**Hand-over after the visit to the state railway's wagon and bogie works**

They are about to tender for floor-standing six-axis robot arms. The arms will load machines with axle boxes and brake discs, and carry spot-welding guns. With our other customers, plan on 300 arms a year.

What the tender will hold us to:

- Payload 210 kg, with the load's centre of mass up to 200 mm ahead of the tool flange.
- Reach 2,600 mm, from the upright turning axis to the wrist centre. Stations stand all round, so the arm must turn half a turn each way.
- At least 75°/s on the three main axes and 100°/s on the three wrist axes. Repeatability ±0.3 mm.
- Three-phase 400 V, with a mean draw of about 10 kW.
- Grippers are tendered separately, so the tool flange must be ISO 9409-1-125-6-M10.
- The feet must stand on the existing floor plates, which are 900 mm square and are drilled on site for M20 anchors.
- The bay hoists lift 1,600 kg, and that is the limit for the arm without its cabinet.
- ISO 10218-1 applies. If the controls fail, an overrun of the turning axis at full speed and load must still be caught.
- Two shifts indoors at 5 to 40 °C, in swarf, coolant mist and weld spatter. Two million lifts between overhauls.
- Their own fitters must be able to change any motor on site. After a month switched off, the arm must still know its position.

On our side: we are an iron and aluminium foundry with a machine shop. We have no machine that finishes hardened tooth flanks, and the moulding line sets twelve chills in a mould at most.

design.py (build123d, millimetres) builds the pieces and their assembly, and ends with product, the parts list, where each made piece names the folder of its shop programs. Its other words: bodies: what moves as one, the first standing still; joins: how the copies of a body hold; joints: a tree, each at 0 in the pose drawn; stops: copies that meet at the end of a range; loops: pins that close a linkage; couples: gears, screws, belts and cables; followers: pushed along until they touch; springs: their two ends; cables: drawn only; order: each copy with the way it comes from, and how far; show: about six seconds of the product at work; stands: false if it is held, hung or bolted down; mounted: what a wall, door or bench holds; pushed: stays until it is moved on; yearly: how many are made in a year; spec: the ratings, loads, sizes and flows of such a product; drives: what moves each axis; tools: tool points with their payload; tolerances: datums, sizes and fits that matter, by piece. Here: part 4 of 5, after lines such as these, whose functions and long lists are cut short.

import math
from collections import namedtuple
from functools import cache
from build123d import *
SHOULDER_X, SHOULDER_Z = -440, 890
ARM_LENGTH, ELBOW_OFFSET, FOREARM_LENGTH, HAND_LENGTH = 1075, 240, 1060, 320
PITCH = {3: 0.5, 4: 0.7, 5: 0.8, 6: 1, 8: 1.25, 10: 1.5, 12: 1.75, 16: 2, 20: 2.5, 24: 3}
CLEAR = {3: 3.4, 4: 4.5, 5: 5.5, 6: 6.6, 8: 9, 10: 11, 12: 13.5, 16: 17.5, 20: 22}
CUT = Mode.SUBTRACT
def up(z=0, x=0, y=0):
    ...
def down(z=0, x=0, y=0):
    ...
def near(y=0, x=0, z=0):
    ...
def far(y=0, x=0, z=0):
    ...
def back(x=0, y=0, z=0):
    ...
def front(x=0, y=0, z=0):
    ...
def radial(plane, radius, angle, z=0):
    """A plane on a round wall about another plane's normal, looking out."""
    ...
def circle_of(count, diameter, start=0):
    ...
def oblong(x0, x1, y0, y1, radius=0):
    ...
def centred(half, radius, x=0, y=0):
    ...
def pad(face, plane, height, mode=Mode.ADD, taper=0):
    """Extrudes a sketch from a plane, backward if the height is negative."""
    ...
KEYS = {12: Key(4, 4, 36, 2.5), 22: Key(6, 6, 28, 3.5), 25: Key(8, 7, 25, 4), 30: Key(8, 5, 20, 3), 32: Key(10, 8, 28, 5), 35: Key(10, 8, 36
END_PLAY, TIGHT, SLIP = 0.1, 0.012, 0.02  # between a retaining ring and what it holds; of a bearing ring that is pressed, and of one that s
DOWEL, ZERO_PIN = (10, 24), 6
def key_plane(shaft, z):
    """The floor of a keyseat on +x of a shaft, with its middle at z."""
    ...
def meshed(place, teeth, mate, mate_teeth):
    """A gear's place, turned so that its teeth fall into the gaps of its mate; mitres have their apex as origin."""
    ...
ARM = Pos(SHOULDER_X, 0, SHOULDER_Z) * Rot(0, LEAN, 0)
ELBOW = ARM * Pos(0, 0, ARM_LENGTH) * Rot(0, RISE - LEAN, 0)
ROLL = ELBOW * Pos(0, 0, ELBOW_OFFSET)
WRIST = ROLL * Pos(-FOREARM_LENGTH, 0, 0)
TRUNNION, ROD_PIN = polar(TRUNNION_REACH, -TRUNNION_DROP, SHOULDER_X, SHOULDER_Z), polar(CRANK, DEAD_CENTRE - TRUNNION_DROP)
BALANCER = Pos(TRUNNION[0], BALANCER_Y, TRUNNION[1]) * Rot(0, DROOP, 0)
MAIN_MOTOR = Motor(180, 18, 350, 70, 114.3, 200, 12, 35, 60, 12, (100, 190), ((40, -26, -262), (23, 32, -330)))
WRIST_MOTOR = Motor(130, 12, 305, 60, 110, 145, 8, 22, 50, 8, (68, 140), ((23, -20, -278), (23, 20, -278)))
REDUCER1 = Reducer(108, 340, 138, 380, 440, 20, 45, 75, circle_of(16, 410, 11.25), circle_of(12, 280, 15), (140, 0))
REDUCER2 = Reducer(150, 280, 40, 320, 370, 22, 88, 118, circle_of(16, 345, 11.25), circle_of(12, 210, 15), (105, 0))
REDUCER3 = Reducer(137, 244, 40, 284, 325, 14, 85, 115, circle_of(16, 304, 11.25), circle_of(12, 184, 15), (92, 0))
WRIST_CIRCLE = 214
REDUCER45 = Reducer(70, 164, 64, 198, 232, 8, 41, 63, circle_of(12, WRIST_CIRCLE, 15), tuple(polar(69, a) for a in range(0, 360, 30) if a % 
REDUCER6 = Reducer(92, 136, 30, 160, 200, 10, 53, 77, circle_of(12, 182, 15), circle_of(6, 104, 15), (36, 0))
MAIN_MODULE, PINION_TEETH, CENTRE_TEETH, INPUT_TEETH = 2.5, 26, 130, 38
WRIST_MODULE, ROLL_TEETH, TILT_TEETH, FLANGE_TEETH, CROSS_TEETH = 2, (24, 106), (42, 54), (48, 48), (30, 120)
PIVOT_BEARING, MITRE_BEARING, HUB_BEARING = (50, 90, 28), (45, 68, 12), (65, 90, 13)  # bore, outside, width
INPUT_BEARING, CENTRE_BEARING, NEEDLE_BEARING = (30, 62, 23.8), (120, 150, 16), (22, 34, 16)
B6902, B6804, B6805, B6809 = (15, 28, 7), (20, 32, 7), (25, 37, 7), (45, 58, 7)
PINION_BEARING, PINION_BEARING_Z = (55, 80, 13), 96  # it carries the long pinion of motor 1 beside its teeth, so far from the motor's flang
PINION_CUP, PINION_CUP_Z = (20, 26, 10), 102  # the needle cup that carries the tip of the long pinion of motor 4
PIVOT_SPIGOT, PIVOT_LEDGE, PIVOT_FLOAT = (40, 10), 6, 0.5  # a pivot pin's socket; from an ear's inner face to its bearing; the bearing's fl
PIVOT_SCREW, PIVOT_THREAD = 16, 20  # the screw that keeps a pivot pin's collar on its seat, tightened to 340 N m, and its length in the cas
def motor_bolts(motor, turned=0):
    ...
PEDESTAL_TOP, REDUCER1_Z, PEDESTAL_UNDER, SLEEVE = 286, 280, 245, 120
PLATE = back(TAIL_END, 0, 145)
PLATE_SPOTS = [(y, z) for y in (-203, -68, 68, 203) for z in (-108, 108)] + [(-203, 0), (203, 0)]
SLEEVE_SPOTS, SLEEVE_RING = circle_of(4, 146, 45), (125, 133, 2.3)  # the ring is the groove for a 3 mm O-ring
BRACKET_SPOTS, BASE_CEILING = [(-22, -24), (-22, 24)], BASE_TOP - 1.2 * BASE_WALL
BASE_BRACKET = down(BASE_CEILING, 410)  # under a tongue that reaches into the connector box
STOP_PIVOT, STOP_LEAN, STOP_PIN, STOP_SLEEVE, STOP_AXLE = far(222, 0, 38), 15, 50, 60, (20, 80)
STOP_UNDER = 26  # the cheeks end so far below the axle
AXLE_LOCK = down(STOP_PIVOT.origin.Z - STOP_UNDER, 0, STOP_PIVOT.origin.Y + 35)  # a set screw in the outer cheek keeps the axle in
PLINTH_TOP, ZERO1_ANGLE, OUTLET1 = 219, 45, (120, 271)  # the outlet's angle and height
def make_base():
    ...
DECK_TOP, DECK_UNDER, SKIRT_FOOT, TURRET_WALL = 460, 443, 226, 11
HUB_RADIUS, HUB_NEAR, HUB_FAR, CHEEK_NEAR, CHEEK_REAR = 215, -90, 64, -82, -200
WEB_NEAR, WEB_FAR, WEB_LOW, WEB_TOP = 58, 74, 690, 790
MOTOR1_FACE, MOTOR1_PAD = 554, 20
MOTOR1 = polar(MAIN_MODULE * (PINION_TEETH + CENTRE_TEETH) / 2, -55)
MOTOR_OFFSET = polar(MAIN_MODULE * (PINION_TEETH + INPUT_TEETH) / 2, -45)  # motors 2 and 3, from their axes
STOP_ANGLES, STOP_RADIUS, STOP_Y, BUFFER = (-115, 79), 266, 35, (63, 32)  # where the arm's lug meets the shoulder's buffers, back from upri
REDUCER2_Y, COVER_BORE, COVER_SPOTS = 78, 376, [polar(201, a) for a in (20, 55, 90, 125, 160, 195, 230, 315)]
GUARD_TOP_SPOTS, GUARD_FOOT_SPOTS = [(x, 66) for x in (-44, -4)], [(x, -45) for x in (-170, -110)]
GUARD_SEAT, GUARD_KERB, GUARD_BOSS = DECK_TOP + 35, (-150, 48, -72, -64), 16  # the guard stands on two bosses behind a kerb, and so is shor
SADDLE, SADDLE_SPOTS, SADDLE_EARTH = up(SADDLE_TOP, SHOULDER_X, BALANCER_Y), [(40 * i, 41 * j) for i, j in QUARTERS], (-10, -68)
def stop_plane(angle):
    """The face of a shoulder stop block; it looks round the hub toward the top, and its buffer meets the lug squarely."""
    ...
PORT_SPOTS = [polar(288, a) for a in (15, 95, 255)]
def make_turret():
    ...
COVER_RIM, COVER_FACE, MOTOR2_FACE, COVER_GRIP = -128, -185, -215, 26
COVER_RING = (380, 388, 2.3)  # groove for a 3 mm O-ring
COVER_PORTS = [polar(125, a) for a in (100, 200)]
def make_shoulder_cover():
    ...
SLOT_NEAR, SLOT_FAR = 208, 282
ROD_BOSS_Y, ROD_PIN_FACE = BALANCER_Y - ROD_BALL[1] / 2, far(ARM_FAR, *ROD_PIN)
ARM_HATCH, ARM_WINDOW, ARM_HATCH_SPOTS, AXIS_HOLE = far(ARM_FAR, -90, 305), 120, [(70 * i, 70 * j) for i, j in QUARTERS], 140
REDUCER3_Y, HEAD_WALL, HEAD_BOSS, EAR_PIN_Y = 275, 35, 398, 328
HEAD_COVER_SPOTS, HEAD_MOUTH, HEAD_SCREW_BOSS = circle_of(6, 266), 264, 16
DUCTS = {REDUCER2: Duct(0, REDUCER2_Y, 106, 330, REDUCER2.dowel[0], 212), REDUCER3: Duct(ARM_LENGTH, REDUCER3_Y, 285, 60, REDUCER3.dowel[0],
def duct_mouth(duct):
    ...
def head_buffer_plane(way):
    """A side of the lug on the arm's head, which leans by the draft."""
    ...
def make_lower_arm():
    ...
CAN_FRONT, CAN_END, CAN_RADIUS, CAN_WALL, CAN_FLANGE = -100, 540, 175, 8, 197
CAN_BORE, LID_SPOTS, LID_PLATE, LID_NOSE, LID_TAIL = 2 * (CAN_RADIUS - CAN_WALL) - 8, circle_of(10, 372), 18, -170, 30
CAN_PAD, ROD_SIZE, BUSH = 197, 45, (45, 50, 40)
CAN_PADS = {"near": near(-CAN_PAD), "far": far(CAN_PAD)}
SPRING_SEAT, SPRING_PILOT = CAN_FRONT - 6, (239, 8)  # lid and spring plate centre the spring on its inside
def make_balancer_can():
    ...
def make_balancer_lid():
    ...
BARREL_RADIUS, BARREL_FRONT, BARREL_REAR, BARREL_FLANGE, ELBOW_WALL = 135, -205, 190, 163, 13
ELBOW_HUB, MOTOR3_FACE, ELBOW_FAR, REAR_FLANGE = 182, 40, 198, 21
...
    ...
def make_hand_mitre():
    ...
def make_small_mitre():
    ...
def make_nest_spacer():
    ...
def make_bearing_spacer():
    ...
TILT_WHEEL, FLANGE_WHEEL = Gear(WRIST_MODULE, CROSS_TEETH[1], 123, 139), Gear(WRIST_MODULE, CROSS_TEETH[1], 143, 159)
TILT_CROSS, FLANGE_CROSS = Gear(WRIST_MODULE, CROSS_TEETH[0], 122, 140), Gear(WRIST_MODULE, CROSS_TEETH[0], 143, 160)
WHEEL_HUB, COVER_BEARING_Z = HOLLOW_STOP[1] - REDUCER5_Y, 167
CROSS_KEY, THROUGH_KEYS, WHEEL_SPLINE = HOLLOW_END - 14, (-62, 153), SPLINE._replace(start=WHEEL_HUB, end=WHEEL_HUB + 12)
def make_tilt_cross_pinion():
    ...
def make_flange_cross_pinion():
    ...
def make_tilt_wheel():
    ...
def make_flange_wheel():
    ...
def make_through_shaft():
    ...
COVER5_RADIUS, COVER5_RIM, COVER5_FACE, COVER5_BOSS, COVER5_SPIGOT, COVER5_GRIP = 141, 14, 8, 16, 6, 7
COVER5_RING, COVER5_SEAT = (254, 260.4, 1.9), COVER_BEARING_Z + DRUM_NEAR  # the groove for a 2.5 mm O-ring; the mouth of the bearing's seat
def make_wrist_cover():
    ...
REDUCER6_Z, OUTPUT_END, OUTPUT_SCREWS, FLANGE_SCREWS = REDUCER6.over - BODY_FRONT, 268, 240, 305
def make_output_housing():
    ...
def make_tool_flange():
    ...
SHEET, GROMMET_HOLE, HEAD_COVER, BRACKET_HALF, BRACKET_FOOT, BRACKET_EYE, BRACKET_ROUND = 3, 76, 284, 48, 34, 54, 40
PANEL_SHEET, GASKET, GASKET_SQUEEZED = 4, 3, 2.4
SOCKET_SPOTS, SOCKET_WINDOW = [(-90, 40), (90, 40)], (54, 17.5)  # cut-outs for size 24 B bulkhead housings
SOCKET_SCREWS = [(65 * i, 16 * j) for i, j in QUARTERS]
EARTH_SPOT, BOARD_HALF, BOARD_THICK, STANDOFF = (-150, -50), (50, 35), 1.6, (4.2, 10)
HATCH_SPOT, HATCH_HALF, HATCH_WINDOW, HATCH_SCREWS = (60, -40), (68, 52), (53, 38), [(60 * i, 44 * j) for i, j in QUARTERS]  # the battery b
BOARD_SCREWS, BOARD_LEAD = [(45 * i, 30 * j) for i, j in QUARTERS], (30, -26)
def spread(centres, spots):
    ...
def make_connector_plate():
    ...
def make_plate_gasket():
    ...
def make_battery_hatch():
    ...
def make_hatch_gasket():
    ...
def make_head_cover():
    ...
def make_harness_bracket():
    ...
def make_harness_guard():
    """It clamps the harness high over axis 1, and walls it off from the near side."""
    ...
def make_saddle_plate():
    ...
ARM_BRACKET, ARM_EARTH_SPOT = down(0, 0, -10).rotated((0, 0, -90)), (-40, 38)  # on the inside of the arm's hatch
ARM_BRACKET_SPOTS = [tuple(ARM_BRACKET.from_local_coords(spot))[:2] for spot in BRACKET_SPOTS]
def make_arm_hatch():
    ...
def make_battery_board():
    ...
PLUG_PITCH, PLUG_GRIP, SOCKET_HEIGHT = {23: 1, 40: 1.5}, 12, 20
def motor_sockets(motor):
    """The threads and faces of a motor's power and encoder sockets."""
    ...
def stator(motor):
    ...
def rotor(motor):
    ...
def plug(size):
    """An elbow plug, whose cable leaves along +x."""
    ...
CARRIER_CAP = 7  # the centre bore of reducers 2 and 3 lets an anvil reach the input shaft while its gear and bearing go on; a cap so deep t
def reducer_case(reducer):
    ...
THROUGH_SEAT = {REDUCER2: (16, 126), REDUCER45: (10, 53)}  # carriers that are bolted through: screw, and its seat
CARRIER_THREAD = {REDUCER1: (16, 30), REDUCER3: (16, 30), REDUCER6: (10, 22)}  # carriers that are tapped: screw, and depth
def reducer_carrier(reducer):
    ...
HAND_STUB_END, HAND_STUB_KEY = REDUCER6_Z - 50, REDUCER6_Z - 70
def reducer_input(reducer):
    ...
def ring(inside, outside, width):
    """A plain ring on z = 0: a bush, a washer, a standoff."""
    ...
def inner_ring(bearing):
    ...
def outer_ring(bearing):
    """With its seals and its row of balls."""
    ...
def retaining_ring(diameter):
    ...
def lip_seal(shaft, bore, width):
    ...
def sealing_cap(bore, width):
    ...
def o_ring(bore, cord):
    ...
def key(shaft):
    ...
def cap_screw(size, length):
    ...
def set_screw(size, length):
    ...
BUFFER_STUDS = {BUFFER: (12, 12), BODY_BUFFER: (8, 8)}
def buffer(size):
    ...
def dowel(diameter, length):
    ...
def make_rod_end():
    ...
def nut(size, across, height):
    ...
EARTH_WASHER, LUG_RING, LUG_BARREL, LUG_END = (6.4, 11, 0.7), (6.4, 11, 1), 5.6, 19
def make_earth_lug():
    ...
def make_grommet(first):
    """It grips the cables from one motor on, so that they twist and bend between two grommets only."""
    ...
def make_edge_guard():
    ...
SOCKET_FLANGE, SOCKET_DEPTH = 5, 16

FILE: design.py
def make_panel_socket():
    with BuildPart() as part:
        pad(centred((70, 21.5), 4), up(), SOCKET_FLANGE)
        pad(centred((59, 21.5), 5), up(), 28)
        pad(centred((SOCKET_WINDOW[0] - 1, SOCKET_WINDOW[1] - 1), 2), down(), SOCKET_DEPTH)
        pad(oblong(1 - SOCKET_WINDOW[0], SOCKET_WINDOW[0] - 1, -10, -7), down(-SOCKET_DEPTH), 26)  # the grip frame, to which the cables are tied
        pad(oblong(-48, 48, -20, 20), down(-SOCKET_DEPTH), 16, CUT)
        pad(centred((54, 17), 2), down(28), 14, CUT)
        with Locations(*SOCKET_SCREWS):
            Hole(CLEAR[4] / 2)
    return part.part


# ---------------------------------------------------------------- places
def on(frame, plane, spots=((0, 0),)):
    return [frame * plane.location * Pos(*spot) for spot in spots]


def at(frame, plane):
    return frame * plane.location


def flipped(spots):
    return [(x, -y) for x, y in spots]


WORLD, SHOULDER = Location(), Pos(SHOULDER_X, 0, SHOULDER_Z)
FOREARM, SPINE, DRUM, HAND = at(ROLL, front(BARREL_FRONT)), at(ROLL, back()), at(WRIST, near()), at(WRIST, front())
R1, R2, R3 = at(WORLD, up(REDUCER1_Z)), at(SHOULDER, near(REDUCER2_Y)), at(ELBOW, near(REDUCER3_Y))
R4, R5, R6 = at(WRIST, front(REDUCER4_X)), at(WRIST, near(REDUCER5_Y)), at(WRIST, back(-REDUCER6_Z))
R2_CARRIER, R3_CARRIER = at(ARM, near(REDUCER2_Y)), at(ARM, near(REDUCER3_Y, 0, ARM_LENGTH))
CENTRE, INPUTS = at(R1, up(CENTRE_Z)), [at(R2, up(INPUT_Z[REDUCER2])), at(R3, up(INPUT_Z[REDUCER3]))]

# The wrist's train, each gear turned to mesh with the one before it
TILT_CROSSING = meshed(at(WRIST, near(0, CROSS_X)), CROSS_TEETH[0], DRUM, CROSS_TEETH[1])
TILT_APEX, FLANGE_APEX = (meshed(at(WRIST, back(CROSS_X)), mitre.teeth, TILT_CROSSING, mitre.teeth) for mitre in (LARGE_MITRE, SMALL_MITRE))
TILT_SPINE, FLANGE_SPINE = at(TILT_APEX, up(-APEX_X)), at(FLANGE_APEX, up(-APEX_X))
FAR_APEX = at(WRIST, far())
HAND_APEX = meshed(HAND, LARGE_MITRE.teeth, FAR_APEX, LARGE_MITRE.teeth)
R6_INPUT = at(HAND_APEX, down(REDUCER6_Z))
MITRES, NESTS = [TILT_APEX, TILT_CROSSING, FAR_APEX, HAND_APEX], [FLANGE_APEX, TILT_CROSSING]

KINDS = [MAIN_MOTOR] * 3 + [WRIST_MOTOR] * 3
MOTORS = [at(WORLD, down(MOTOR1_FACE, *MOTOR1)) * Rot(0, 0, 180), at(SHOULDER, far(MOTOR2_FACE, *MOTOR_OFFSET)) * Rot(0, 0, -45), at(ELBOW, far(MOTOR3_FACE, *MOTOR_OFFSET)),
          *[at(ROLL, front(CASE_REAR, *spot)) * Rot(0, 0, turned) for spot, turned in zip(MOTORS456, (90, 0, 0))]]
STAGES = [(PINION_TEETH, CENTRE_TEETH), (PINION_TEETH, INPUT_TEETH), (PINION_TEETH, INPUT_TEETH), ROLL_TEETH, TILT_TEETH, FLANGE_TEETH]
ROTORS = [meshed(motor, teeth[0], gear, teeth[1]) for motor, teeth, gear in zip(MOTORS, STAGES, (CENTRE, *INPUTS, SPINE, TILT_SPINE, FLANGE_SPINE))]
PLUG_TURNS = [(first, -90, -90, 90, 90, 90) for first in (50, -35)]  # the way that each motor's power cable leaves, and its encoder cable
POWER_PLUGS, SIGNAL_PLUGS = ([at(place, motor_sockets(motor)[k][1]) * Rot(0, 0, turned) for place, motor, turned in zip(MOTORS, KINDS, PLUG_TURNS[k])] for k in (0, 1))

PIVOTS, CAN = [at(ARM, far(EAR_PIN_Y))] + [at(BALANCER, plane) for plane in CAN_PADS.values()], at(BALANCER, back())
PIVOT_BEARINGS, ROD, ROD_BOSS = [at(pin, up(PIVOT_COLLAR)) for pin in PIVOTS], at(CAN, up(-ROD_OUT)), at(ARM, far(ROD_BOSS_Y, *ROD_PIN))
STOP = at(WORLD, up(STOP_PIVOT.origin.Z, 0, STOP_PIVOT.origin.Y)) * Rot(0, STOP_LEAN, 0)
BUFFERS = [at(WORLD, stop_plane(angle)) for angle in STOP_ANGLES] + [at(ARM, head_buffer_plane(way)) for way in (-1, 1)]
DOWELS = [at(frame, plane) * Pos(*spot, -DOWEL[1] / 2) for frame, plane, spot in (
    (R1, up(), REDUCER1.dowel), (R2_CARRIER, up(), REDUCER2.dowel), (R3_CARRIER, up(), REDUCER3.dowel), (R4, up(), REDUCER45.dowel), (R5, up(), REDUCER45.dowel),
    (R6, up(), REDUCER6.dowel), (FOREARM, up(), FOREARM_DOWEL))]
INPUT_BEARINGS, CENTRE_BALLS = [at(gear, up(INPUT_JOURNAL)) for gear in INPUTS], at(CENTRE, up(CENTRE_SPIGOT))
MITRE_BEARINGS = [at(apex, up(z)) for apex in MITRES for z in (MITRE_SEAT, MITRE_SEAT + MITRE_SPAN - MITRE_BEARING[2])]
HOUSED = [TILT_APEX, FAR_APEX, HAND_APEX]  # the mitres that go in head first; the cross shaft's goes in hub first, against a shoulder
SHIMS = [at(apex, up(MITRE_SEAT + MITRE_SPAN)) for apex in MITRES] + [at(apex, down(MITRE_SEAT)) for apex in HOUSED + [TILT_CROSSING]]
BORE_CLIPS = [at(apex, up(MITRE_SEAT + MITRE_SPAN + SHIM[2] + END_PLAY)) for apex in HOUSED] + [at(TILT_CROSSING, down(MITRE_SEAT - SHIM[2] - END_PLAY))]
PINION_BALLS, GUIDES = at(MOTORS[0], up(PINION_BEARING_Z)), [at(SPINE, up(z)) for z in GUIDE_SPOTS]
GUIDE_BALLS = [at(place, up(z)) for place in GUIDES for z in GUIDE_SEATS]
GUIDE_RINGS = [at(place, up((start + end) / 2)) for place in GUIDES for _, start, end in GUIDE_BLANK.grooves]
NEEDLES, NEST_BEARINGS = ([at(apex, up(z)) for apex in NESTS] for z in (NEST_START, NEST_BALLS))
SHAFT_BEARINGS = [at(SPINE, up(TILT_GEAR.end - B6805[2])), at(SPINE, up(CASE_BEARING_X)), at(DRUM, up(TILT_WHEEL.end - B6805[2])), at(DRUM, up(COVER_BEARING_Z))]
KEY_SEATS = {  # the shaft's diameter, and the seats
    "Input key": (INPUT_SHAFT, [(gear, INPUT_KEY) for gear in INPUTS]),
    "Tube key": (ROLL_SEAT, [(SPINE, ROLL_KEY)]),
    "Tilt key": (TILT_TUBE[0], [(TILT_SPINE, z) for z in TILT_KEYS] + [(TILT_CROSSING, CROSS_KEY)]),
    "Hand key": (HAND_SHAFT, [(DRUM, z) for z in THROUGH_KEYS] + [(R6_INPUT, HAND_STUB_KEY)]),
    "Flange key": (FLANGE_END, [(FLANGE_SPINE, z) for z in FLANGE_KEYS] + [(TILT_CROSSING, SMALL_KEY)]),
}
KEY_PLACES = {name: [at(frame, key_plane(shaft, z)) for frame, z in seats] for name, (shaft, seats) in KEY_SEATS.items()}
MOTOR_KEYS = [at(place, key_plane(motor.shaft, MOTOR_KEY[motor])) for place, motor in zip(ROTORS, KINDS)]
PANEL, HEAD_LID, WRIST_LID = at(WORLD, PLATE.offset(GASKET_SQUEEZED)), at(ARM, far(HEAD_BOSS, 0, ARM_LENGTH)), at(WRIST, near(DRUM_NEAR))
HATCH = at(PANEL, up(PANEL_SHEET + GASKET_SQUEEZED, *HATCH_SPOT))
BOARD = at(HATCH, down(SHEET - STANDOFF[1]))
ARM_LID, SADDLE_PLATE = at(ARM, ARM_HATCH), at(WORLD, SADDLE)
EARTH_WASHERS = [at(PANEL, down(0, *EARTH_SPOT)), at(ARM_LID, down(0, *ARM_EARTH_SPOT)), at(SADDLE_PLATE, up(0, *SADDLE_EARTH)) * Rot(0, 0, 180)]
EARTH_LUGS = [at(place, up(EARTH_WASHER[2])) for place in EARTH_WASHERS]
BRACKETS = [at(WORLD, BASE_BRACKET), at(ARM_LID, ARM_BRACKET), at(ELBOW, ELBOW_BRACKET)]
TRUNK_GROMMETS = [at(BRACKETS[0], Plane((SHEET, 0, BRACKET_EYE), (0, -1, 0), (-1, 0, 0))), at(WORLD, up(WEB_TOP)) * Rot(0, 0, 90)]
GROMMETS = [SADDLE_PLATE, at(BRACKETS[1], back(0, 0, BRACKET_EYE)) * Rot(0, 0, 180), HEAD_LID, at(BRACKETS[2], back(0, 0, BRACKET_EYE)) * Rot(0, 0, 23)]
GREASE_PLUGS = (on(WORLD, up(DECK_TOP), PORT_SPOTS) + on(WORLD, down(345), flipped(PORT_SPOTS)) + on(SHOULDER, near(COVER_FACE), COVER_PORTS)
                + on(ROLL, back(CASE_REAR - 7), CASE_PORTS) + [at(ELBOW, plane.offset(-1)) for plane in HUB_PORTS] + on(WRIST, far(WING_FAR), BODY_PORTS)
                + on(WORLD, radial(up(), 187, *OUTLET1)) + [at(ARM, duct_mouth(duct).offset(-1)) for duct in DUCTS.values()])
DRUM_PLUGS = on(WRIST, far(DRUM_FAR), flipped(DRUM_PORTS)) + on(WRIST, INLET4.offset(-1)) + on(FOREARM, OUTLET4.offset(-1))
PORT_PLUGS = on(ELBOW, near(1 - BARREL_RADIUS), ELBOW_PORTS) + on(ELBOW, far(BARREL_RADIUS - 1), flipped(ELBOW_PORTS))
MITRE_WASHER, WASHERS = (6.4, 17, 3), {8: (8.4, 16, 1.6), 10: (10.5, 20, 2)}

# Socket cap screws, class 12.9, all set with a thread lock that also seals: the body that carries them, size, length, places
Screws = namedtuple("Screws", "body size length places")
SCREWS = {
    "Pedestal screw": Screws("base", 16, 60, on(WORLD, down(PEDESTAL_UNDER), REDUCER1.carrier_bolts)),
    "Sleeve screw": Screws("base", 6, 20, on(WORLD, down(PEDESTAL_UNDER - SLEEVE_FLANGE), SLEEVE_SPOTS)),
    "Plate screw": Screws("base", 6, 20, on(PANEL, up(PANEL_SHEET + EARTH_WASHER[2]), PLATE_SPOTS)),
    "Socket screw": Screws("base", 4, 10, on(PANEL, up(PANEL_SHEET + SOCKET_FLANGE), spread(SOCKET_SPOTS, SOCKET_SCREWS))),
    "Earth screw": Screws("base", 6, 12, on(PANEL, up(PANEL_SHEET), [EARTH_SPOT])),
    "Hatch screw": Screws("base", 4, 10, on(HATCH, up(SHEET), HATCH_SCREWS)),
    "Board screw": Screws("base", 3, 8, on(BOARD, up(BOARD_THICK), BOARD_SCREWS)),
    "Reducer 1 screw": Screws("turret", 12, 50, on(R1, down(REDUCER1.under), REDUCER1.case_bolts)),
    "Centre gear screw": Screws("input 1", 8, 35, on(CENTRE, up(CENTRE_GEAR.end), CENTRE_SPOTS)),
    "Base bracket screw": Screws("base", 6, 12, on(BRACKETS[0], up(SHEET), BRACKET_SPOTS)),
    "Guard screw": Screws("turret", 6, 12, on(WORLD, up(WEB_TOP + SHEET), GUARD_TOP_SPOTS) + on(WORLD, up(GUARD_SEAT + SHEET), GUARD_FOOT_SPOTS)),
    "Saddle screw": Screws("turret", 6, 12, on(SADDLE_PLATE, up(SHEET), SADDLE_SPOTS) + on(EARTH_LUGS[2], up(LUG_RING[2]))),
    "Arm hatch screw": Screws("lower arm", 6, 12, on(ARM_LID, up(SHEET + EARTH_WASHER[2]), ARM_HATCH_SPOTS)),
    "Arm bracket screw": Screws("lower arm", 6, 16, on(ARM_LID, up(SHEET), ARM_BRACKET_SPOTS + [ARM_EARTH_SPOT])),
    "Reducer 2 screw": Screws("turret", 12, 50, on(R2, up(REDUCER2.over), REDUCER2.case_bolts)),
    "Shoulder screw": Screws("lower arm", 16, 150, on(R2_CARRIER, up(THROUGH_SEAT[REDUCER2][1]), REDUCER2.carrier_bolts)),
    "Shoulder cover screw": Screws("turret", 8, 40, on(SHOULDER, near(HUB_NEAR - COVER_GRIP), COVER_SPOTS)),
    "Ear pin screw": Screws("lower arm", PIVOT_SCREW, 60, on(PIVOTS[0], up(PIVOT_GRIP))),
    "Rod pin screw": Screws("lower arm", 12, 140, on(ROD_BOSS, up(ROD_PIN_GRIP))),
    "Trunnion screw": Screws("balancer", PIVOT_SCREW, 60, [at(pin, up(PIVOT_GRIP)) for pin in PIVOTS[1:]]),
    "Lid screw": Screws("balancer", 10, 35, on(BALANCER, front(CAN_FRONT - LID_PLATE + 2), LID_SPOTS)),
    "Elbow screw": Screws("lower arm", 16, 60, on(R3_CARRIER, down(-HEAD_WALL), REDUCER3.carrier_bolts)),
    "Head cover screw": Screws("lower arm", 6, 12, on(HEAD_LID, up(SHEET), HEAD_COVER_SPOTS)),
    "Reducer 3 screw": Screws("elbow", 12, 50, on(R3, down(REDUCER3.under), REDUCER3.case_bolts)),
    "Elbow bracket screw": Screws("elbow", 6, 12, on(BRACKETS[2], up(SHEET), BRACKET_SPOTS)),
    "Gear case screw": Screws("elbow", 8, 40, on(ROLL, front(BARREL_REAR - REAR_FLANGE - WASHERS[8][2]), flipped(CASE_SPOTS))),
    "Forearm screw": Screws("elbow", 10, 50, on(FOREARM, up(FOREARM_FLANGE + WASHERS[10][2]), FOREARM_SPOTS)),
    "Reducer 4 screw": Screws("elbow", 10, 80, on(R4, up(THROUGH_SEAT[REDUCER45][1]), REDUCER45.carrier_bolts)),
    "Neck screw": Screws("wrist", 8, 45, on(WRIST, front(NECK_FLANGE), flipped(NECK_SPOTS))),
    "Reducer 5 screw": Screws("wrist", 8, 40, on(R5, up(REDUCER45.over), REDUCER45.case_bolts)),
    "Wrist cover screw": Screws("wrist", 5, 16, on(WRIST_LID, up(COVER5_GRIP), LID5_SPOTS)),
    "Cross mitre screw": Screws("flange crossing", 6, 16, on(NESTS[1], down(SMALL_SPAN[0] - MITRE_WASHER[2]))),
    "Tilt screw": Screws("hand", 10, 70, on(R5, up(THROUGH_SEAT[REDUCER45][1]), REDUCER45.carrier_bolts)),
    "Output screw": Screws("hand", 8, 60, on(HAND, up(OUTPUT_SCREWS), REDUCER6.case_bolts)),
    "Flange screw": Screws("flange", 10, 50, on(HAND, up(FLANGE_SCREWS), REDUCER6.carrier_bolts)),
    **{f"Motor {k + 1} screw": Screws("turret" if k < 2 else "elbow", motor.screw, length, on(MOTORS[k], down(-motor.flange), motor_bolts(motor)))
       for k, (motor, length) in enumerate(zip(KINDS, (35, 35, 40, 30, 30, 30)))},
}
PINION_SCREWS = {MAIN_MOTOR: (35, 12), WRIST_MOTOR: (25, 6)}  # length, and the wall under the head


def screws(name):
    return [place * cap_screw(SCREWS[name].size, SCREWS[name].length) for place in SCREWS[name].places]


def washers(name):
    size = WASHERS[SCREWS[name].size]
    return [at(place, up(-size[2])) * ring(*size) for place in SCREWS[name].places]


def keys(name):
    return [place * key(KEY_SEATS[name][0]) for place in KEY_PLACES[name]]


def pinion_screws(motor):
    length, wall = PINION_SCREWS[motor]
    return [at(place, up(motor.reach + wall)) * cap_screw(motor.end_screw, length) for place, kind in zip(ROTORS, KINDS) if kind is motor]


if __name__ == "__main__":
    arm_pinion, input_gear, bracket, pivot_pin = make_arm_pinion(), make_input_gear(), make_harness_bracket(), make_pivot_pin()
    hollow_mitre, hand_mitre, small_mitre, spacer, nest_spacer = make_hollow_mitre(), make_hand_mitre(), make_small_mitre(), make_bearing_spacer(), make_nest_spacer()
    panel_socket, guide, trunk_grommet, grommet, earth_lug, small_nut = make_panel_socket(), make_shaft_guide(), make_grommet(0), make_grommet(2), make_earth_lug(), nut(6, 10, 5.2)
    assembly = Compound(children=[
        WORLD * make_base(),  # Base-1
        WORLD * make_turret(),  # Turret-1
        SHOULDER * make_shoulder_cover(),  # Shoulder cover-1
        ARM * make_lower_arm(),  # Lower arm-1
        BALANCER * make_balancer_can(),  # Balancer can-1
        BALANCER * make_balancer_lid(),  # Balancer lid-1
        ELBOW * make_elbow_housing(),  # Elbow housing-1
        ROLL * make_gear_case(),  # Gear case-1
        FOREARM * make_forearm(),  # Forearm-1
        WRIST * make_wrist_housing(),  # Wrist housing-1
        WRIST_LID * make_wrist_cover(),  # Wrist cover-1
        WRIST * make_tilting_body(),  # Tilting body-1
        HAND * make_output_housing(),  # Output housing-1
        HAND * make_tool_flange(),  # Tool flange-1
        at(WORLD, PLATE) * make_plate_gasket(),  # Plate gasket-1
        PANEL * make_connector_plate(),  # Connector plate-1
        at(HATCH, up(-GASKET_SQUEEZED)) * make_hatch_gasket(),  # Hatch gasket-1
        HATCH * make_battery_hatch(),  # Battery hatch-1
        BOARD * make_battery_board(),  # Battery board-1
        Pos(0, 0, PEDESTAL_UNDER) * make_cable_sleeve(),  # Cable sleeve-1
        Pos(0, 0, PEDESTAL_UNDER) * make_sleeve_liner(),  # Sleeve liner-1
        STOP * make_stop_pin(),  # Stop pin-1
        WORLD * make_harness_guard(),  # Harness guard-1
        SADDLE_PLATE * make_saddle_plate(),  # Saddle plate-1
        ARM_LID * make_arm_hatch(),  # Arm hatch-1
        HEAD_LID * make_head_cover(),  # Head cover-1
        *[place * bracket for place in BRACKETS],  # Harness bracket
        *[place * pivot_pin for place in PIVOTS],  # Pivot pin
        ROD_BOSS * make_rod_pin(),  # Rod pin-1
        ROD * make_balancer_rod(),  # Balancer rod-1
        at(ROD, up(PLATE_Z)) * make_spring_plate(),  # Spring plate-1
        at(CAN, up(SPRING_SEAT)) * make_balancer_spring(),  # Balancer spring-1
        CENTRE * make_centre_gear(),  # Centre gear-1
        ROTORS[0] * make_turret_pinion(),  # Turret pinion-1
        *[place * arm_pinion for place in ROTORS[1:3]],  # Arm pinion
        *[place * input_gear for place in INPUTS],  # Input gear
        ROTORS[3] * make_roll_pinion(),  # Roll pinion-1
        ROTORS[4] * make_tilt_pinion(),  # Tilt pinion-1
        ROTORS[5] * make_flange_pinion(),  # Flange pinion-1
        SPINE * make_roll_gear(),  # Roll gear-1
        TILT_SPINE * make_tilt_gear(),  # Tilt gear-1
        FLANGE_SPINE * make_flange_gear(),  # Flange gear-1
        SPINE * make_roll_shaft(),  # Roll shaft-1
        TILT_SPINE * make_tilt_shaft(),  # Tilt shaft-1
        FLANGE_SPINE * make_flange_shaft(),  # Flange shaft-1
        *[place * guide for place in GUIDES],  # Shaft guide
        *[place * hollow_mitre for place in MITRES[:2]],  # Hollow mitre gear
        *[place * hand_mitre for place in MITRES[2:]],  # Hand mitre gear
        *[place * small_mitre for place in NESTS],  # Small mitre gear
        *[at(place, up(MITRE_SEAT + MITRE_BEARING[2])) * spacer for place in MITRES],  # Bearing spacer
        *[place * nest_spacer for place in NESTS],  # Nest spacer
        TILT_CROSSING * make_tilt_cross_pinion(),  # Tilt cross pinion-1
        TILT_CROSSING * make_flange_cross_pinion(),  # Flange cross pinion-1
        DRUM * make_tilt_wheel(),  # Tilt wheel-1
        DRUM * make_flange_wheel(),  # Flange wheel-1
        DRUM * make_through_shaft(),  # Through shaft-1
        *[place * stator(MAIN_MOTOR) for place in MOTORS[:3]],  # Main motor stator
        *[place * rotor(MAIN_MOTOR) for place in ROTORS[:3]],  # Main motor rotor
        *[place * stator(WRIST_MOTOR) for place in MOTORS[3:]],  # Wrist motor stator
        *[place * rotor(WRIST_MOTOR) for place in ROTORS[3:]],  # Wrist motor rotor
        R1 * reducer_case(REDUCER1),  # Turret reducer case-1
        R1 * reducer_carrier(REDUCER1),  # Turret reducer carrier-1
        R1 * reducer_input(REDUCER1),  # Turret reducer input-1
        R2 * reducer_case(REDUCER2),  # Shoulder reducer case-1
        R2_CARRIER * reducer_carrier(REDUCER2),  # Shoulder reducer carrier-1
        R2 * reducer_input(REDUCER2),  # Shoulder reducer input-1
        R3 * reducer_case(REDUCER3),  # Elbow reducer case-1
        R3_CARRIER * reducer_carrier(REDUCER3),  # Elbow reducer carrier-1
        R3 * reducer_input(REDUCER3),  # Elbow reducer input-1
        *[place * reducer_case(REDUCER45) for place in (R4, R5)],  # Wrist reducer case
        *[place * reducer_carrier(REDUCER45) for place in (R4, R5)],  # Wrist reducer carrier
        *[place * reducer_input(REDUCER45) for place in (R4, R5)],  # Wrist reducer input
        R6 * reducer_case(REDUCER6),  # Flange reducer case-1
        R6 * reducer_carrier(REDUCER6),  # Flange reducer carrier-1
        R6_INPUT * reducer_input(REDUCER6),  # Flange reducer input-1
        *[place * inner_ring(PIVOT_BEARING) for place in PIVOT_BEARINGS],  # Pivot bearing inner ring
        *[place * outer_ring(PIVOT_BEARING) for place in PIVOT_BEARINGS],  # Pivot bearing outer ring
        CENTRE_BALLS * inner_ring(CENTRE_BEARING),  # Centre bearing inner ring-1
        CENTRE_BALLS * outer_ring(CENTRE_BEARING),  # Centre bearing outer ring-1
        *[place * inner_ring(INPUT_BEARING) for place in INPUT_BEARINGS],  # Input bearing inner ring

        *[place * outer_ring(INPUT_BEARING) for place in INPUT_BEARINGS],  # Input bearing outer ring
        *[place * inner_ring(NEEDLE_BEARING) for place in NEEDLES],  # Needle bearing inner ring
        *[place * outer_ring(NEEDLE_BEARING) for place in NEEDLES],  # Needle bearing outer ring
        at(SPINE, up(HUB_BEARING_X)) * inner_ring(HUB_BEARING),  # Roll bearing inner ring-1
        at(SPINE, up(HUB_BEARING_X)) * outer_ring(HUB_BEARING),  # Roll bearing outer ring-1
        at(SPINE, up(TILT_GEAR_BLANK.start)) * inner_ring(B6809),  # Tilt bearing inner ring-1
        at(SPINE, up(TILT_GEAR_BLANK.start)) * outer_ring(B6809),  # Tilt bearing outer ring-1
        *[place * inner_ring(B6805) for place in SHAFT_BEARINGS],  # Shaft bearing inner ring
        *[place * outer_ring(B6805) for place in SHAFT_BEARINGS],  # Shaft bearing outer ring
        *[place * inner_ring(MITRE_BEARING) for place in MITRE_BEARINGS],  # Mitre bearing inner ring
        *[place * outer_ring(MITRE_BEARING) for place in MITRE_BEARINGS],  # Mitre bearing outer ring
        *[place * inner_ring(B6804) for place in NEST_BEARINGS],  # Nest bearing inner ring
        *[place * outer_ring(B6804) for place in NEST_BEARINGS],  # Nest bearing outer ring
        at(TILT_CROSSING, up(TILT_CROSS.end - B6902[2])) * inner_ring(B6902),  # Cross bearing inner ring-1
        at(TILT_CROSSING, up(TILT_CROSS.end - B6902[2])) * outer_ring(B6902),  # Cross bearing outer ring-1
        PINION_BALLS * inner_ring(PINION_BEARING),  # Pinion bearing inner ring-1
        PINION_BALLS * outer_ring(PINION_BEARING),  # Pinion bearing outer ring-1
        *[place * inner_ring(GUIDE_BEARING) for place in GUIDE_BALLS],  # Guide bearing inner ring
        *[place * outer_ring(GUIDE_BEARING) for place in GUIDE_BALLS],  # Guide bearing outer ring
        at(MOTORS[3], up(PINION_CUP_Z)) * ring(PINION_CUP[0] + SLIP, *PINION_CUP[1:]),  # Pinion needle bearing-1
        *[at(CAN, up(x)) * ring(BUSH[0] + 0.08, *BUSH[1:]) for x in (LID_NOSE + 1, LID_TAIL - BUSH[2] - 1)],  # Rod bush
        ROD * make_rod_end(),  # Rod end-1
        at(ROD, up(PLATE_Z + DISH_FLOOR)) * nut(ROD_THREAD, *ROD_NUT),  # Rod nut-1
        *[at(pin, up(PIVOT_END + PIVOT_FLOAT + END_PLAY)) * retaining_ring(PIVOT_BEARING[1]) for pin in PIVOTS],  # Pivot bore circlip
        *[at(pin, up(PIVOT_END + END_PLAY)) * retaining_ring(PIVOT_BEARING[0]) for pin in PIVOTS],  # Pivot circlip
        *[at(place, up(MITRE_SEAT + MITRE_SPAN + END_PLAY)) * retaining_ring(MITRE_BEARING[0]) for place in MITRES],  # Mitre circlip
        *[place * retaining_ring(MITRE_BEARING[1]) for place in BORE_CLIPS],  # Mitre bore circlip
        *[place * ring(SHIM[0], SHIM[1] - 0.2, SHIM[2]) for place in SHIMS],  # Mitre shim
        *[place * dowel(*DOWEL) for place in DOWELS],  # Dowel
        at(WORLD, STOP_PIVOT.offset(-STOP_AXLE[1] / 2)) * dowel(*STOP_AXLE),  # Stop axle-1
        at(WORLD, AXLE_LOCK.offset(STOP_AXLE[0] / 2 + 12 - STOP_UNDER)) * set_screw(6, 12),  # Axle screw-1
        *[place * key(MAIN_MOTOR.shaft) for place in MOTOR_KEYS[:3]],  # Main motor key
        *[place * key(WRIST_MOTOR.shaft) for place in MOTOR_KEYS[3:]],  # Wrist motor key
        *keys("Input key"),  # Input key
        *keys("Tube key"),  # Tube key
        *keys("Tilt key"),  # Tilt key
        *keys("Hand key"),  # Hand key
        *keys("Flange key"),  # Flange key
        at(WORLD, down(DECK_UNDER + 12)) * lip_seal(SLEEVE, 140, 12),  # Sleeve seal-1
        at(SPINE, up(HUB_SEAL_X)) * lip_seal(*HUB_SEAL),  # Hub seal-1
        at(FOREARM, up(REDUCER4_Z - SUMP4[1] - FOREARM_SEAL[2])) * lip_seal(*FOREARM_SEAL),  # Forearm seal-1
        at(SPINE, down(ROLL_SHAFT.inner[0][1])) * lip_seal(*TUBE_SEAL),  # Tube seal-1
        *[place * o_ring(GUIDE_RING[0] + 0.3, GUIDE_RING[1]) for place in GUIDE_RINGS],  # Guide O-ring
        Pos(0, 0, PEDESTAL_UNDER + SLEEVE_RING[2] / 2) * o_ring(SLEEVE_RING[0] + 1, 3),  # Sleeve O-ring-1
        at(SHOULDER, near(HUB_NEAR - COVER_RING[2] / 2)) * o_ring(COVER_RING[0] + 1, 3),  # Shoulder O-ring-1
        at(SPINE, up(BARREL_REAR + CASE_RING[2] / 2)) * o_ring(CASE_RING[0] + 1, 3),  # Gear case O-ring-1
        at(WRIST_LID, up(COVER5_RING[2] / 2)) * o_ring(COVER5_RING[0] + 1, 2.5),  # Wrist O-ring-1
        at(WRIST, far(NECK_CAP, CROSS_X)) * sealing_cap(80, 10),  # Neck cap-1
        at(WRIST, far(BODY_FAR)) * sealing_cap(MITRE_BEARING[1], 8),  # Hand cap-1
        *[at(place, down(1)) * sealing_cap(REDUCER2.bore, CARRIER_CAP) for place in (R2_CARRIER, R3_CARRIER)],  # Carrier cap
        *[place * buffer(BUFFER) for place in BUFFERS],  # Stop buffer
        *[at(WRIST, plane) * buffer(BODY_BUFFER) for plane in BODY_BUFFERS],  # Wrist buffer
        at(STOP, up(STOP_SLEEVE_SPAN[0])) * ring(STOP_PIN - 1, STOP_SLEEVE, STOP_SLEEVE_SPAN[1] - STOP_SLEEVE_SPAN[0]),  # Stop sleeve-1
        *[place * set_screw(10, 10) for place in GREASE_PLUGS],  # Grease plug
        *[place * set_screw(8, 8) for place in DRUM_PLUGS],  # Drum plug
        *[place * set_screw(10, 10) for place in PORT_PLUGS],  # Port plug
        at(BALANCER, back(CAN_END)) * set_screw(16, 16),  # Jack plug-1
        *[place * trunk_grommet for place in TRUNK_GROMMETS],  # Trunk grommet
        at(ARM, near(SLOT_NEAR)) * make_edge_guard(),  # Edge guard-1
        *[place * grommet for place in GROMMETS],  # Grommet
        *[place * panel_socket for place in on(PANEL, up(PANEL_SHEET), SOCKET_SPOTS)],  # Panel socket
        *[place * ring(3, *STANDOFF) for place in on(HATCH, down(SHEET), BOARD_SCREWS)],  # Standoff
        *[place * ring(*EARTH_WASHER) for place in EARTH_WASHERS + on(PANEL, up(PANEL_SHEET), PLATE_SPOTS) + on(ARM_LID, up(SHEET), ARM_HATCH_SPOTS)],  # Earth lock washer
        *[place * earth_lug for place in EARTH_LUGS],  # Earth lug
        *[at(place, up(LUG_RING[2])) * small_nut for place in EARTH_LUGS[:2]],  # Earth nut
        *[place * small_nut for place in on(BRACKETS[1], up(SHEET), BRACKET_SPOTS)],  # Bracket nut
        *[place * plug(40) for place in POWER_PLUGS[:3]],  # Main power plug
        *[place * plug(23) for place in POWER_PLUGS[3:]],  # Wrist power plug
        *[place * plug(23) for place in SIGNAL_PLUGS],  # Encoder plug
        at(TILT_CROSSING, down(SMALL_SPAN[0])) * ring(*MITRE_WASHER),  # Mitre washer-1
        *washers("Forearm screw"),  # Forearm washer
        *washers("Gear case screw"),  # Gear case washer
        *pinion_screws(MAIN_MOTOR),  # Main pinion screw
        *pinion_screws(WRIST_MOTOR),  # Wrist pinion screw
        *screws("Pedestal screw"),  # Pedestal screw
        *screws("Sleeve screw"),  # Sleeve screw
        *screws("Plate screw"),  # Plate screw
        *screws("Socket screw"),  # Socket screw
        *screws("Earth screw"),  # Earth screw
        *screws("Hatch screw"),  # Hatch screw
        *screws("Board screw"),  # Board screw
        *screws("Reducer 1 screw"),  # Reducer 1 screw
        *screws("Centre gear screw"),  # Centre gear screw
        *screws("Base bracket screw"),  # Base bracket screw
        *screws("Guard screw"),  # Guard screw
        *screws("Saddle screw"),  # Saddle screw
        *screws("Arm hatch screw"),  # Arm hatch screw
        *screws("Arm bracket screw"),  # Arm bracket screw
        *screws("Reducer 2 screw"),  # Reducer 2 screw
        *screws("Shoulder screw"),  # Shoulder screw
        *screws("Shoulder cover screw"),  # Shoulder cover screw
        *screws("Ear pin screw"),  # Ear pin screw
        *screws("Rod pin screw"),  # Rod pin screw
        *screws("Trunnion screw"),  # Trunnion screw
        *screws("Lid screw"),  # Lid screw
        *screws("Elbow screw"),  # Elbow screw
        *screws("Head cover screw"),  # Head cover screw
        *screws("Reducer 3 screw"),  # Reducer 3 screw
        *screws("Elbow bracket screw"),  # Elbow bracket screw
        *screws("Gear case screw"),  # Gear case screw
        *screws("Forearm screw"),  # Forearm screw
        *screws("Reducer 4 screw"),  # Reducer 4 screw
        *screws("Neck screw"),  # Neck screw
        *screws("Reducer 5 screw"),  # Reducer 5 screw
        *screws("Wrist cover screw"),  # Wrist cover screw
        *screws("Cross mitre screw"),  # Cross mitre screw
        *screws("Tilt screw"),  # Tilt screw
        *screws("Output screw"),  # Output screw
        *screws("Flange screw"),  # Flange screw
        *screws("Motor 1 screw"),  # Motor 1 screw
        *screws("Motor 2 screw"),  # Motor 2 screw
        *screws("Motor 3 screw"),  # Motor 3 screw
        *screws("Motor 4 screw"),  # Motor 4 screw
        *screws("Motor 5 screw"),  # Motor 5 screw
        *screws("Motor 6 screw"),  # Motor 6 screw
    ])

# ---------------------------------------------------------------- the product
RED, BLACK, IRON, ALUMINIUM, GEAR_STEEL = "#e8241c paint", "black paint", "ductile iron", "aluminium A356", "case-hardening steel 16MnCr5"
MADE = {
    (IRON, BLACK): ["Base", "Wrist housing", "Tilting body"],
    (IRON, RED): ["Turret", "Lower arm", "Balancer can", "Balancer lid"],
    (ALUMINIUM, RED): ["Shoulder cover", "Elbow housing", "Gear case", "Forearm"],
    ("aluminium 6061-T6", BLACK): ["Wrist cover"],
    ("steel C45", RED): ["Output housing", "Tool flange"],
    ("steel C45", "steel"): ["Cable sleeve", "Spring plate", "Bearing spacer", "Nest spacer"],
    ("alloy steel 42CrMo4", "steel"): ["Pivot pin", "Rod pin", "Stop pin", "Centre gear", "Roll shaft", "Tilt shaft", "Flange shaft", "Through shaft"],
    (GEAR_STEEL, "steel"): ["Turret pinion", "Arm pinion", "Input gear", "Roll pinion", "Tilt pinion", "Flange pinion", "Roll gear", "Tilt gear", "Flange gear", "Hollow mitre gear",
                            "Hand mitre gear", "Small mitre gear", "Tilt cross pinion", "Flange cross pinion", "Tilt wheel", "Flange wheel"],
    ("phosphor bronze", "bronze"): ["Shaft guide"],
    ("acetal (POM)", "black plastic"): ["Sleeve liner"],
    ("hardened shaft steel", "steel"): ["Balancer rod"],
    ("spring steel", "blackened steel"): ["Balancer spring"],
    ("steel DC01", BLACK): ["Connector plate", "Battery hatch"],
    ("steel DC01", RED): ["Head cover", "Harness bracket", "Harness guard", "Saddle plate", "Arm hatch"],
    ("rubber NBR", "black rubber"): ["Plate gasket", "Hatch gasket"],
    ("FR4", "green"): ["Battery board"],
}


def thread(male, size, plane, length, spot=(0, 0), pitch=None):
    """A thread that starts on a plane and runs in behind it."""
    ends = (plane.from_local_coords((*spot, z)) for z in (0, -length))
    return dict(zip(("from", "to"), map(tuple, ends)), male=male, d=size, pitch=pitch or PITCH[size])


def bought(name, material="steel", finish="steel", **more):
    return {"bought": name, "material": material, "finish": finish, **more}


def motor_pieces(name, motor, rating, grams):
    sockets = [thread(True, size, face, PLUG_GRIP, pitch=PLUG_PITCH[size]) for size, face in motor_sockets(motor)]
    return {f"{name} stator": bought(rating, finish=BLACK, grams=grams[0], threads=sockets),
            f"{name} rotor": bought(rating, grams=grams[1], threads=[thread(False, motor.end_screw, up(motor.reach), 2 * motor.end_screw + 6)])}


def reducer_pieces(name, reducer, rating, grams):
    threads = {"case": [thread(False, 8, up(reducer.over), reducer.over - reducer.under, spot) for spot in circle_of(12, WRIST_CIRCLE) if reducer is REDUCER45],
               "carrier": [thread(False, CARRIER_THREAD[reducer][0], down(), CARRIER_THREAD[reducer][1], spot) for spot in reducer.carrier_bolts if reducer in CARRIER_THREAD],
               "input": [thread(False, 8, up(CENTRE_Z), 12, spot) for spot in CENTRE_SPOTS if reducer is REDUCER1]}
    return {f"{name} {part}": bought(rating, finish="blackened steel", grams=mass, threads=threads[part]) for part, mass in zip(threads, grams)}


# Bearings whose two rings both sit tight have the wider play C3
BEARINGS = {"Pivot": "sealed spherical roller bearing BS2-2210-2RS, 50x90x28", "Centre": "ball bearing 61824 C3, 120x150x16", "Input": "double-row angular contact ball bearing 3206, 30x62x23.8",
            "Roll": "ball bearing 61913-2RS C3, 65x90x13", "Tilt": "ball bearing 61809-2RS, 45x58x7", "Mitre": "ball bearing 61909 C3, 45x68x12", "Shaft": "ball bearing 61805-2RS C3, 25x37x7",
            "Needle": "needle roller bearing NKI 22/16 C3, 22x34x16", "Nest": "ball bearing 61804-2RS C3, 20x32x7", "Cross": "ball bearing 61902-2RS C3, 15x28x7",
            "Pinion": "ball bearing 61911-2RS C3, 55x80x13", "Guide": "ball bearing 61701-2RS, 12x18x4"}
CIRCLIPS = {"Pivot bore": "SB 90x2.5", "Pivot": "DIN 471 50x2", "Mitre": "SW 45x1.5", "Mitre bore": "SB 68x2"}
PIECES = {
    **{name: {"folder": name.lower().replace(" ", "_"), "material": material, "finish": finish} for (material, finish), names in MADE.items() for name in names},
    **motor_pieces("Main motor", MAIN_MOTOR, "AC servo motor, 180 flange, 7.5 kW, 48 N m rated at 1500 rpm, 120 N m peak, 3000 rpm at most, 400 V, with 24 V brake 72 N m and 23-bit multi-turn absolute encoder, thermal protector in its winding", (26000, 11000)),
    **motor_pieces("Wrist motor", WRIST_MOTOR, "AC servo motor, 130 flange, 3 kW, 14.3 N m rated at 2000 rpm, 43 N m peak, 3000 rpm at most, 400 V, with 24 V brake 20 N m and 23-bit multi-turn absolute encoder, thermal protector in its winding", (10500, 4000)),
    **reducer_pieces("Turret reducer", REDUCER1, "hollow cycloidal reducer RV-320C, ratio 35.6, 3136 N m rated, 7840 N m peak, with its main bearings", (28000, 48000, 4000)),
    **reducer_pieces("Shoulder reducer", REDUCER2, "cycloidal reducer RV-550E, ratio 141, 5390 N m rated, 13475 N m peak, with its main bearings", (23000, 46000, 2000)),
    **reducer_pieces("Elbow reducer", REDUCER3, "cycloidal reducer RV-500N, ratio 123, 4900 N m rated, 12250 N m peak, with its main bearings", (19000, 38000, 1500)),
    **reducer_pieces("Wrist reducer", REDUCER45, "hollow cycloidal reducer, size 45, ratio 29, 1500 N m rated, 2900 N m peak, with its main bearings for a tilting moment of 3900 N m", (7500, 11000, 1000)),
    **reducer_pieces("Flange reducer", REDUCER6, "cycloidal reducer, size 60, ratio 21, 600 N m rated, 1200 N m peak, with its main bearings", (5500, 9500, 800)),
    **{f"{name} bearing {part} ring": bought(size) for name, size in BEARINGS.items() for part in ("inner", "outer")},
    **{f"{name} circlip": bought(f"circlip {size}", "spring steel", "blackened steel", flexible=True) for name, size in CIRCLIPS.items()},
    **{name: bought("parallel key DIN 6885 {}x{}x{}".format(*KEYS[shaft][:3])) for name, shaft in
       (("Main motor key", MAIN_MOTOR.shaft), ("Wrist motor key", WRIST_MOTOR.shaft), *[(name, seats[0]) for name, seats in KEY_SEATS.items()])},
    **{name: bought(size, "rubber FKM", "black rubber") for name, size in (("Sleeve seal", "radial lip seal DIN 3760 120x140x12"), ("Hub seal", "radial lip seal DIN 3760 50x72x8"),
                                                                            ("Tube seal", "radial lip seal DIN 3760 30x40x7"), ("Carrier cap", "sealing cap VK 40x7"),
                                                                            ("Forearm seal", "radial lip seal DIN 3760 50x72x8"), ("Neck cap", "sealing cap VK 80x10"), ("Hand cap", "sealing cap VK 68x8"))},
    **{name: bought(f"circular elbow plug M{size}, keyed, {use}", "zinc", "black plastic", grams=grams, threads=[thread(False, size, down(-PLUG_GRIP), PLUG_GRIP, pitch=PLUG_PITCH[size])])
       for name, size, use, grams in (("Main power plug", 40, "power and brake, 630 V 70 A", 260), ("Wrist power plug", 23, "power and brake, 630 V 30 A", 110),
                                      ("Encoder plug", 23, "12 poles", 90))},
    "Sleeve O-ring": {"bought": "ORING 126x3"}, "Shoulder O-ring": {"bought": "ORING 381x3"}, "Gear case O-ring": {"bought": "ORING 263x3"}, "Wrist O-ring": {"bought": "ORING 255x2.5"},
    "Guide O-ring": {"bought": "ORING 16x2"}, "Pinion needle bearing": bought("drawn cup needle roller bearing HK 2010, 20x26x10"),
    "Rod bush": bought("wrapped PTFE-lined plain bush 45x50x40", "phosphor bronze", "bronze"),
    "Rod end": bought("rod end SI40 with sealed, PTFE-lined spherical bearing, M39x3", threads=[thread(False, ROD_THREAD, up(ROD_END_LENGTH), 65, pitch=ROD_PITCH)]),
    "Rod nut": bought("prevailing torque nut DIN 980 M39x3", threads=[thread(False, ROD_THREAD, up(ROD_NUT[1]), ROD_NUT[1], pitch=ROD_PITCH)]),
    **{name: bought("polyurethane buffer {}x{} with M{} stud".format(*size, BUFFER_STUDS[size][0]), "TPU", finish, threads=[thread(True, BUFFER_STUDS[size][0], up(), BUFFER_STUDS[size][1])])
       for name, size, finish in (("Stop buffer", BUFFER, "#e8241c plastic"), ("Wrist buffer", BODY_BUFFER, "black plastic"))},
    "Stop sleeve": bought("polyurethane tube 60x49x40, 95 Shore A", "TPU", "black plastic"),
    **{name: bought(size, "rubber CR", "black rubber") for name, size in (("Trunk grommet", "slit rubber grommet 76x3 for twelve cables, with strain relief"),
                                                                           ("Grommet", "slit rubber grommet 76x3 for eight cables, with strain relief"), ("Edge guard", "open rubber grommet 140x10"))},
    "Panel socket": bought("bulkhead socket, size 24 B, keyed, with modular inserts and grip frame, 690 V, 40 A and 70 A at peak", "aluminium", "grey paint", grams=420),
    "Earth lock washer": bought("toothed lock washer DIN 6798 A 6.4"), "Earth lug": bought("ring terminal DIN 46234 6-6", "copper", "tin"), "Earth nut": {"bought": "ISO4032 M6"},
    "Bracket nut": {"bought": "ISO4032 M6"}, "Forearm washer": {"bought": "ISO7089 M10"}, "Gear case washer": {"bought": "ISO7089 M8"},
    "Mitre washer": bought("heavy washer DIN 7349 6.4"), "Mitre shim": bought("shim ring DIN 988 55x68, picked from 0.1 to 1 thick"),
    "Standoff": {"bought": "STANDOFF M3x10"}, "Dowel": {"bought": "ISO2338 10x24"}, "Stop axle": bought("hardened parallel pin with a puller thread, ISO 8735 20x80"),
    "Grease plug": {"bought": "ISO4026 M10x10"}, "Port plug": {"bought": "ISO4026 M10x10"}, "Drum plug": {"bought": "ISO4026 M8x8"}, "Jack plug": {"bought": "ISO4026 M16x16"},
    "Axle screw": {"bought": "ISO4026 M6x12"},
    "Main pinion screw": {"bought": "ISO4762 M12x35"}, "Wrist pinion screw": {"bought": "ISO4762 M8x25"},
    **{name: {"bought": f"ISO4762 M{group.size}x{group.length}"} for name, group in SCREWS.items()},
}
PIECES["Balancer rod"]["threads"] = [thread(True, ROD_THREAD, plane, length, pitch=ROD_PITCH) for plane, length in ((down(ROD_BLANK.start), 51), (up(ROD_TAIL), 52))]


def some(name, *numbers):
    return [f"{name}-{n}" for n in numbers]


def one(*names):
    return [f"{name}-1" for name in names]


def run(name, first, last):
    return some(name, *range(first, last + 1))


def every(name):
    return run(name, 1, len(SCREWS[name].places))


def inner(name, *numbers):
    return some(f"{name} bearing inner ring", *numbers)


def outer(name, *numbers):
    return some(f"{name} bearing outer ring", *numbers)


def motor_copy(k, part):
    """The copy of a part that belongs to motor k, counted from 0."""
    return f"{'Main' if k < 3 else 'Wrist'} {part}-{k % 3 + 1}"


PINIONS = ["Turret pinion-1", "Arm pinion-1", "Arm pinion-2", "Roll pinion-1", "Tilt pinion-1", "Flange pinion-1"]
FIRST_GEARS = ["Centre gear-1", "Input gear-1", "Input gear-2", "Roll gear-1", "Tilt gear-1", "Flange gear-1"]
FIRST_SHAFTS = ["input 1", "input 2", "input 3", "roll shaft", "tilt shaft", "flange shaft"]
MOTOR_HOUSINGS = [[motor_copy(k, "motor stator"), motor_copy(k, "power plug"), f"Encoder plug-{k + 1}"] for k in range(6)]
BODIES = {
    "base": one("Base", "Turret reducer carrier", "Cable sleeve") + inner("Centre", 1),
    "stop pin": one("Stop pin", "Stop sleeve"),
    "turret": one("Turret", "Turret reducer case", "Shoulder reducer case", "Shoulder cover", "Shoulder O-ring", "Sleeve seal", "Harness guard", "Saddle plate", "Grommet")
    + ["Trunk grommet-2", "Earth lock washer-3", "Earth lug-3"] + outer("Pivot", 1, 2, 3) + outer("Input", 1) + outer("Pinion", 1) + run("Pivot bore circlip", 1, 3) + some("Stop buffer", 1, 2)
    + run("Grease plug", 1, 8) + MOTOR_HOUSINGS[0] + MOTOR_HOUSINGS[1],
    "lower arm": one("Lower arm", "Shoulder reducer carrier", "Elbow reducer carrier", "Pivot pin", "Pivot circlip", "Rod pin", "Head cover", "Arm hatch", "Edge guard") + inner("Pivot", 1)
    + ["Harness bracket-2", "Earth lug-2", "Earth nut-2"] + some("Earth lock washer", 2, 14, 15, 16, 17) + some("Bracket nut", 1, 2) + some("Grommet", 2, 3) + some("Dowel", 2, 3)
    + some("Stop buffer", 3, 4) + some("Grease plug", 16, 17) + some("Carrier cap", 1, 2),
    "balancer": one("Balancer can", "Balancer lid", "Balancer spring", "Jack plug") + some("Pivot pin", 2, 3) + some("Pivot circlip", 2, 3) + inner("Pivot", 2, 3) + some("Rod bush", 1, 2),
    "balancer rod": one("Balancer rod", "Rod end", "Rod nut", "Spring plate"),
    "elbow": one("Elbow housing", "Elbow reducer case", "Gear case", "Gear case O-ring", "Forearm", "Wrist reducer carrier", "Hub seal", "Forearm seal", "Pinion needle bearing") + outer("Roll", 1) + outer("Shaft", 2)
    + outer("Input", 2) + ["Harness bracket-3", "Grommet-4", "Drum plug-7"] + some("Dowel", 4, 7) + run("Grease plug", 9, 12) + run("Port plug", 1, 8) + run("Forearm washer", 1, 12)
    + run("Gear case washer", 1, 7) + sum(MOTOR_HOUSINGS[2:], []),
    "wrist": one("Wrist housing", "Wrist cover", "Wrist O-ring", "Neck cap") + some("Mitre bore circlip", 1, 4) + some("Wrist reducer case", 1, 2) + outer("Mitre", 1, 2, 3, 4) + outer("Shaft", 4)
    + some("Bearing spacer", 1, 2) + some("Mitre shim", 1, 2, 5, 8) + run("Drum plug", 1, 6),
    "hand": one("Tilting body", "Output housing", "Flange reducer case", "Hand cap") + ["Wrist reducer carrier-2", "Dowel-5"] + outer("Mitre", 5, 6, 7, 8) + some("Bearing spacer", 3, 4)
    + some("Mitre bore circlip", 2, 3) + some("Mitre shim", 3, 4, 6, 7) + some("Grease plug", 13, 14) + some("Wrist buffer", 1, 2),
    "flange": one("Tool flange", "Flange reducer carrier") + ["Dowel-6"],
    "input 1": one("Turret reducer input", "Centre gear") + outer("Centre", 1),
    "input 2": one("Shoulder reducer input", "Input gear", "Input key") + inner("Input", 1),
    "input 3": ["Elbow reducer input-1", "Input gear-2", "Input key-2"] + inner("Input", 2),
    "roll shaft": one("Wrist reducer input", "Roll shaft", "Roll gear", "Tube key", "Tube seal") + inner("Roll", 1) + outer("Tilt", 1),
    "input 5": ["Wrist reducer input-2", "Tilt wheel-1"] + outer("Shaft", 3),
    "tilt crossing": ["Tilt cross pinion-1", "Hollow mitre gear-2", "Mitre circlip-2", "Tilt key-3"] + inner("Mitre", 3, 4) + outer("Needle", 2) + outer("Nest", 2) + outer("Cross", 1),
    "tilt shaft": one("Hollow mitre gear", "Mitre circlip", "Tilt shaft", "Tilt gear") + some("Tilt key", 1, 2) + inner("Mitre", 1, 2) + outer("Needle", 1) + outer("Nest", 1)
    + inner("Tilt", 1) + outer("Shaft", 1) + some("Shaft guide", 1, 2) + run("Guide O-ring", 1, 4) + outer("Guide", 1, 2, 3, 4),
    "input 6": ["Flange reducer input-1", "Hand mitre gear-2", "Mitre circlip-4", "Hand key-3"] + inner("Mitre", 7, 8),
    "through shaft": one("Through shaft", "Hand mitre gear", "Flange wheel") + ["Mitre circlip-3"] + some("Hand key", 1, 2) + inner("Mitre", 5, 6) + inner("Shaft", 3, 4),
    "flange crossing": ["Flange cross pinion-1", "Small mitre gear-2", "Nest spacer-2", "Mitre washer-1", "Flange key-3"] + inner("Needle", 2) + inner("Nest", 2) + inner("Cross", 1),
    "flange shaft": one("Small mitre gear", "Nest spacer", "Flange shaft", "Flange gear") + some("Flange key", 1, 2) + inner("Guide", 1, 2, 3, 4) + inner("Needle", 1)
    + inner("Nest", 1) + inner("Shaft", 1, 2),
    **{f"rotor {k + 1}": [motor_copy(k, "motor rotor"), motor_copy(k, "motor key"), motor_copy(k, "pinion screw"), PINIONS[k]] + inner("Pinion", 1) * (k == 0) for k in range(6)},
}
for name, group in SCREWS.items():
    BODIES[group.body] += every(name)
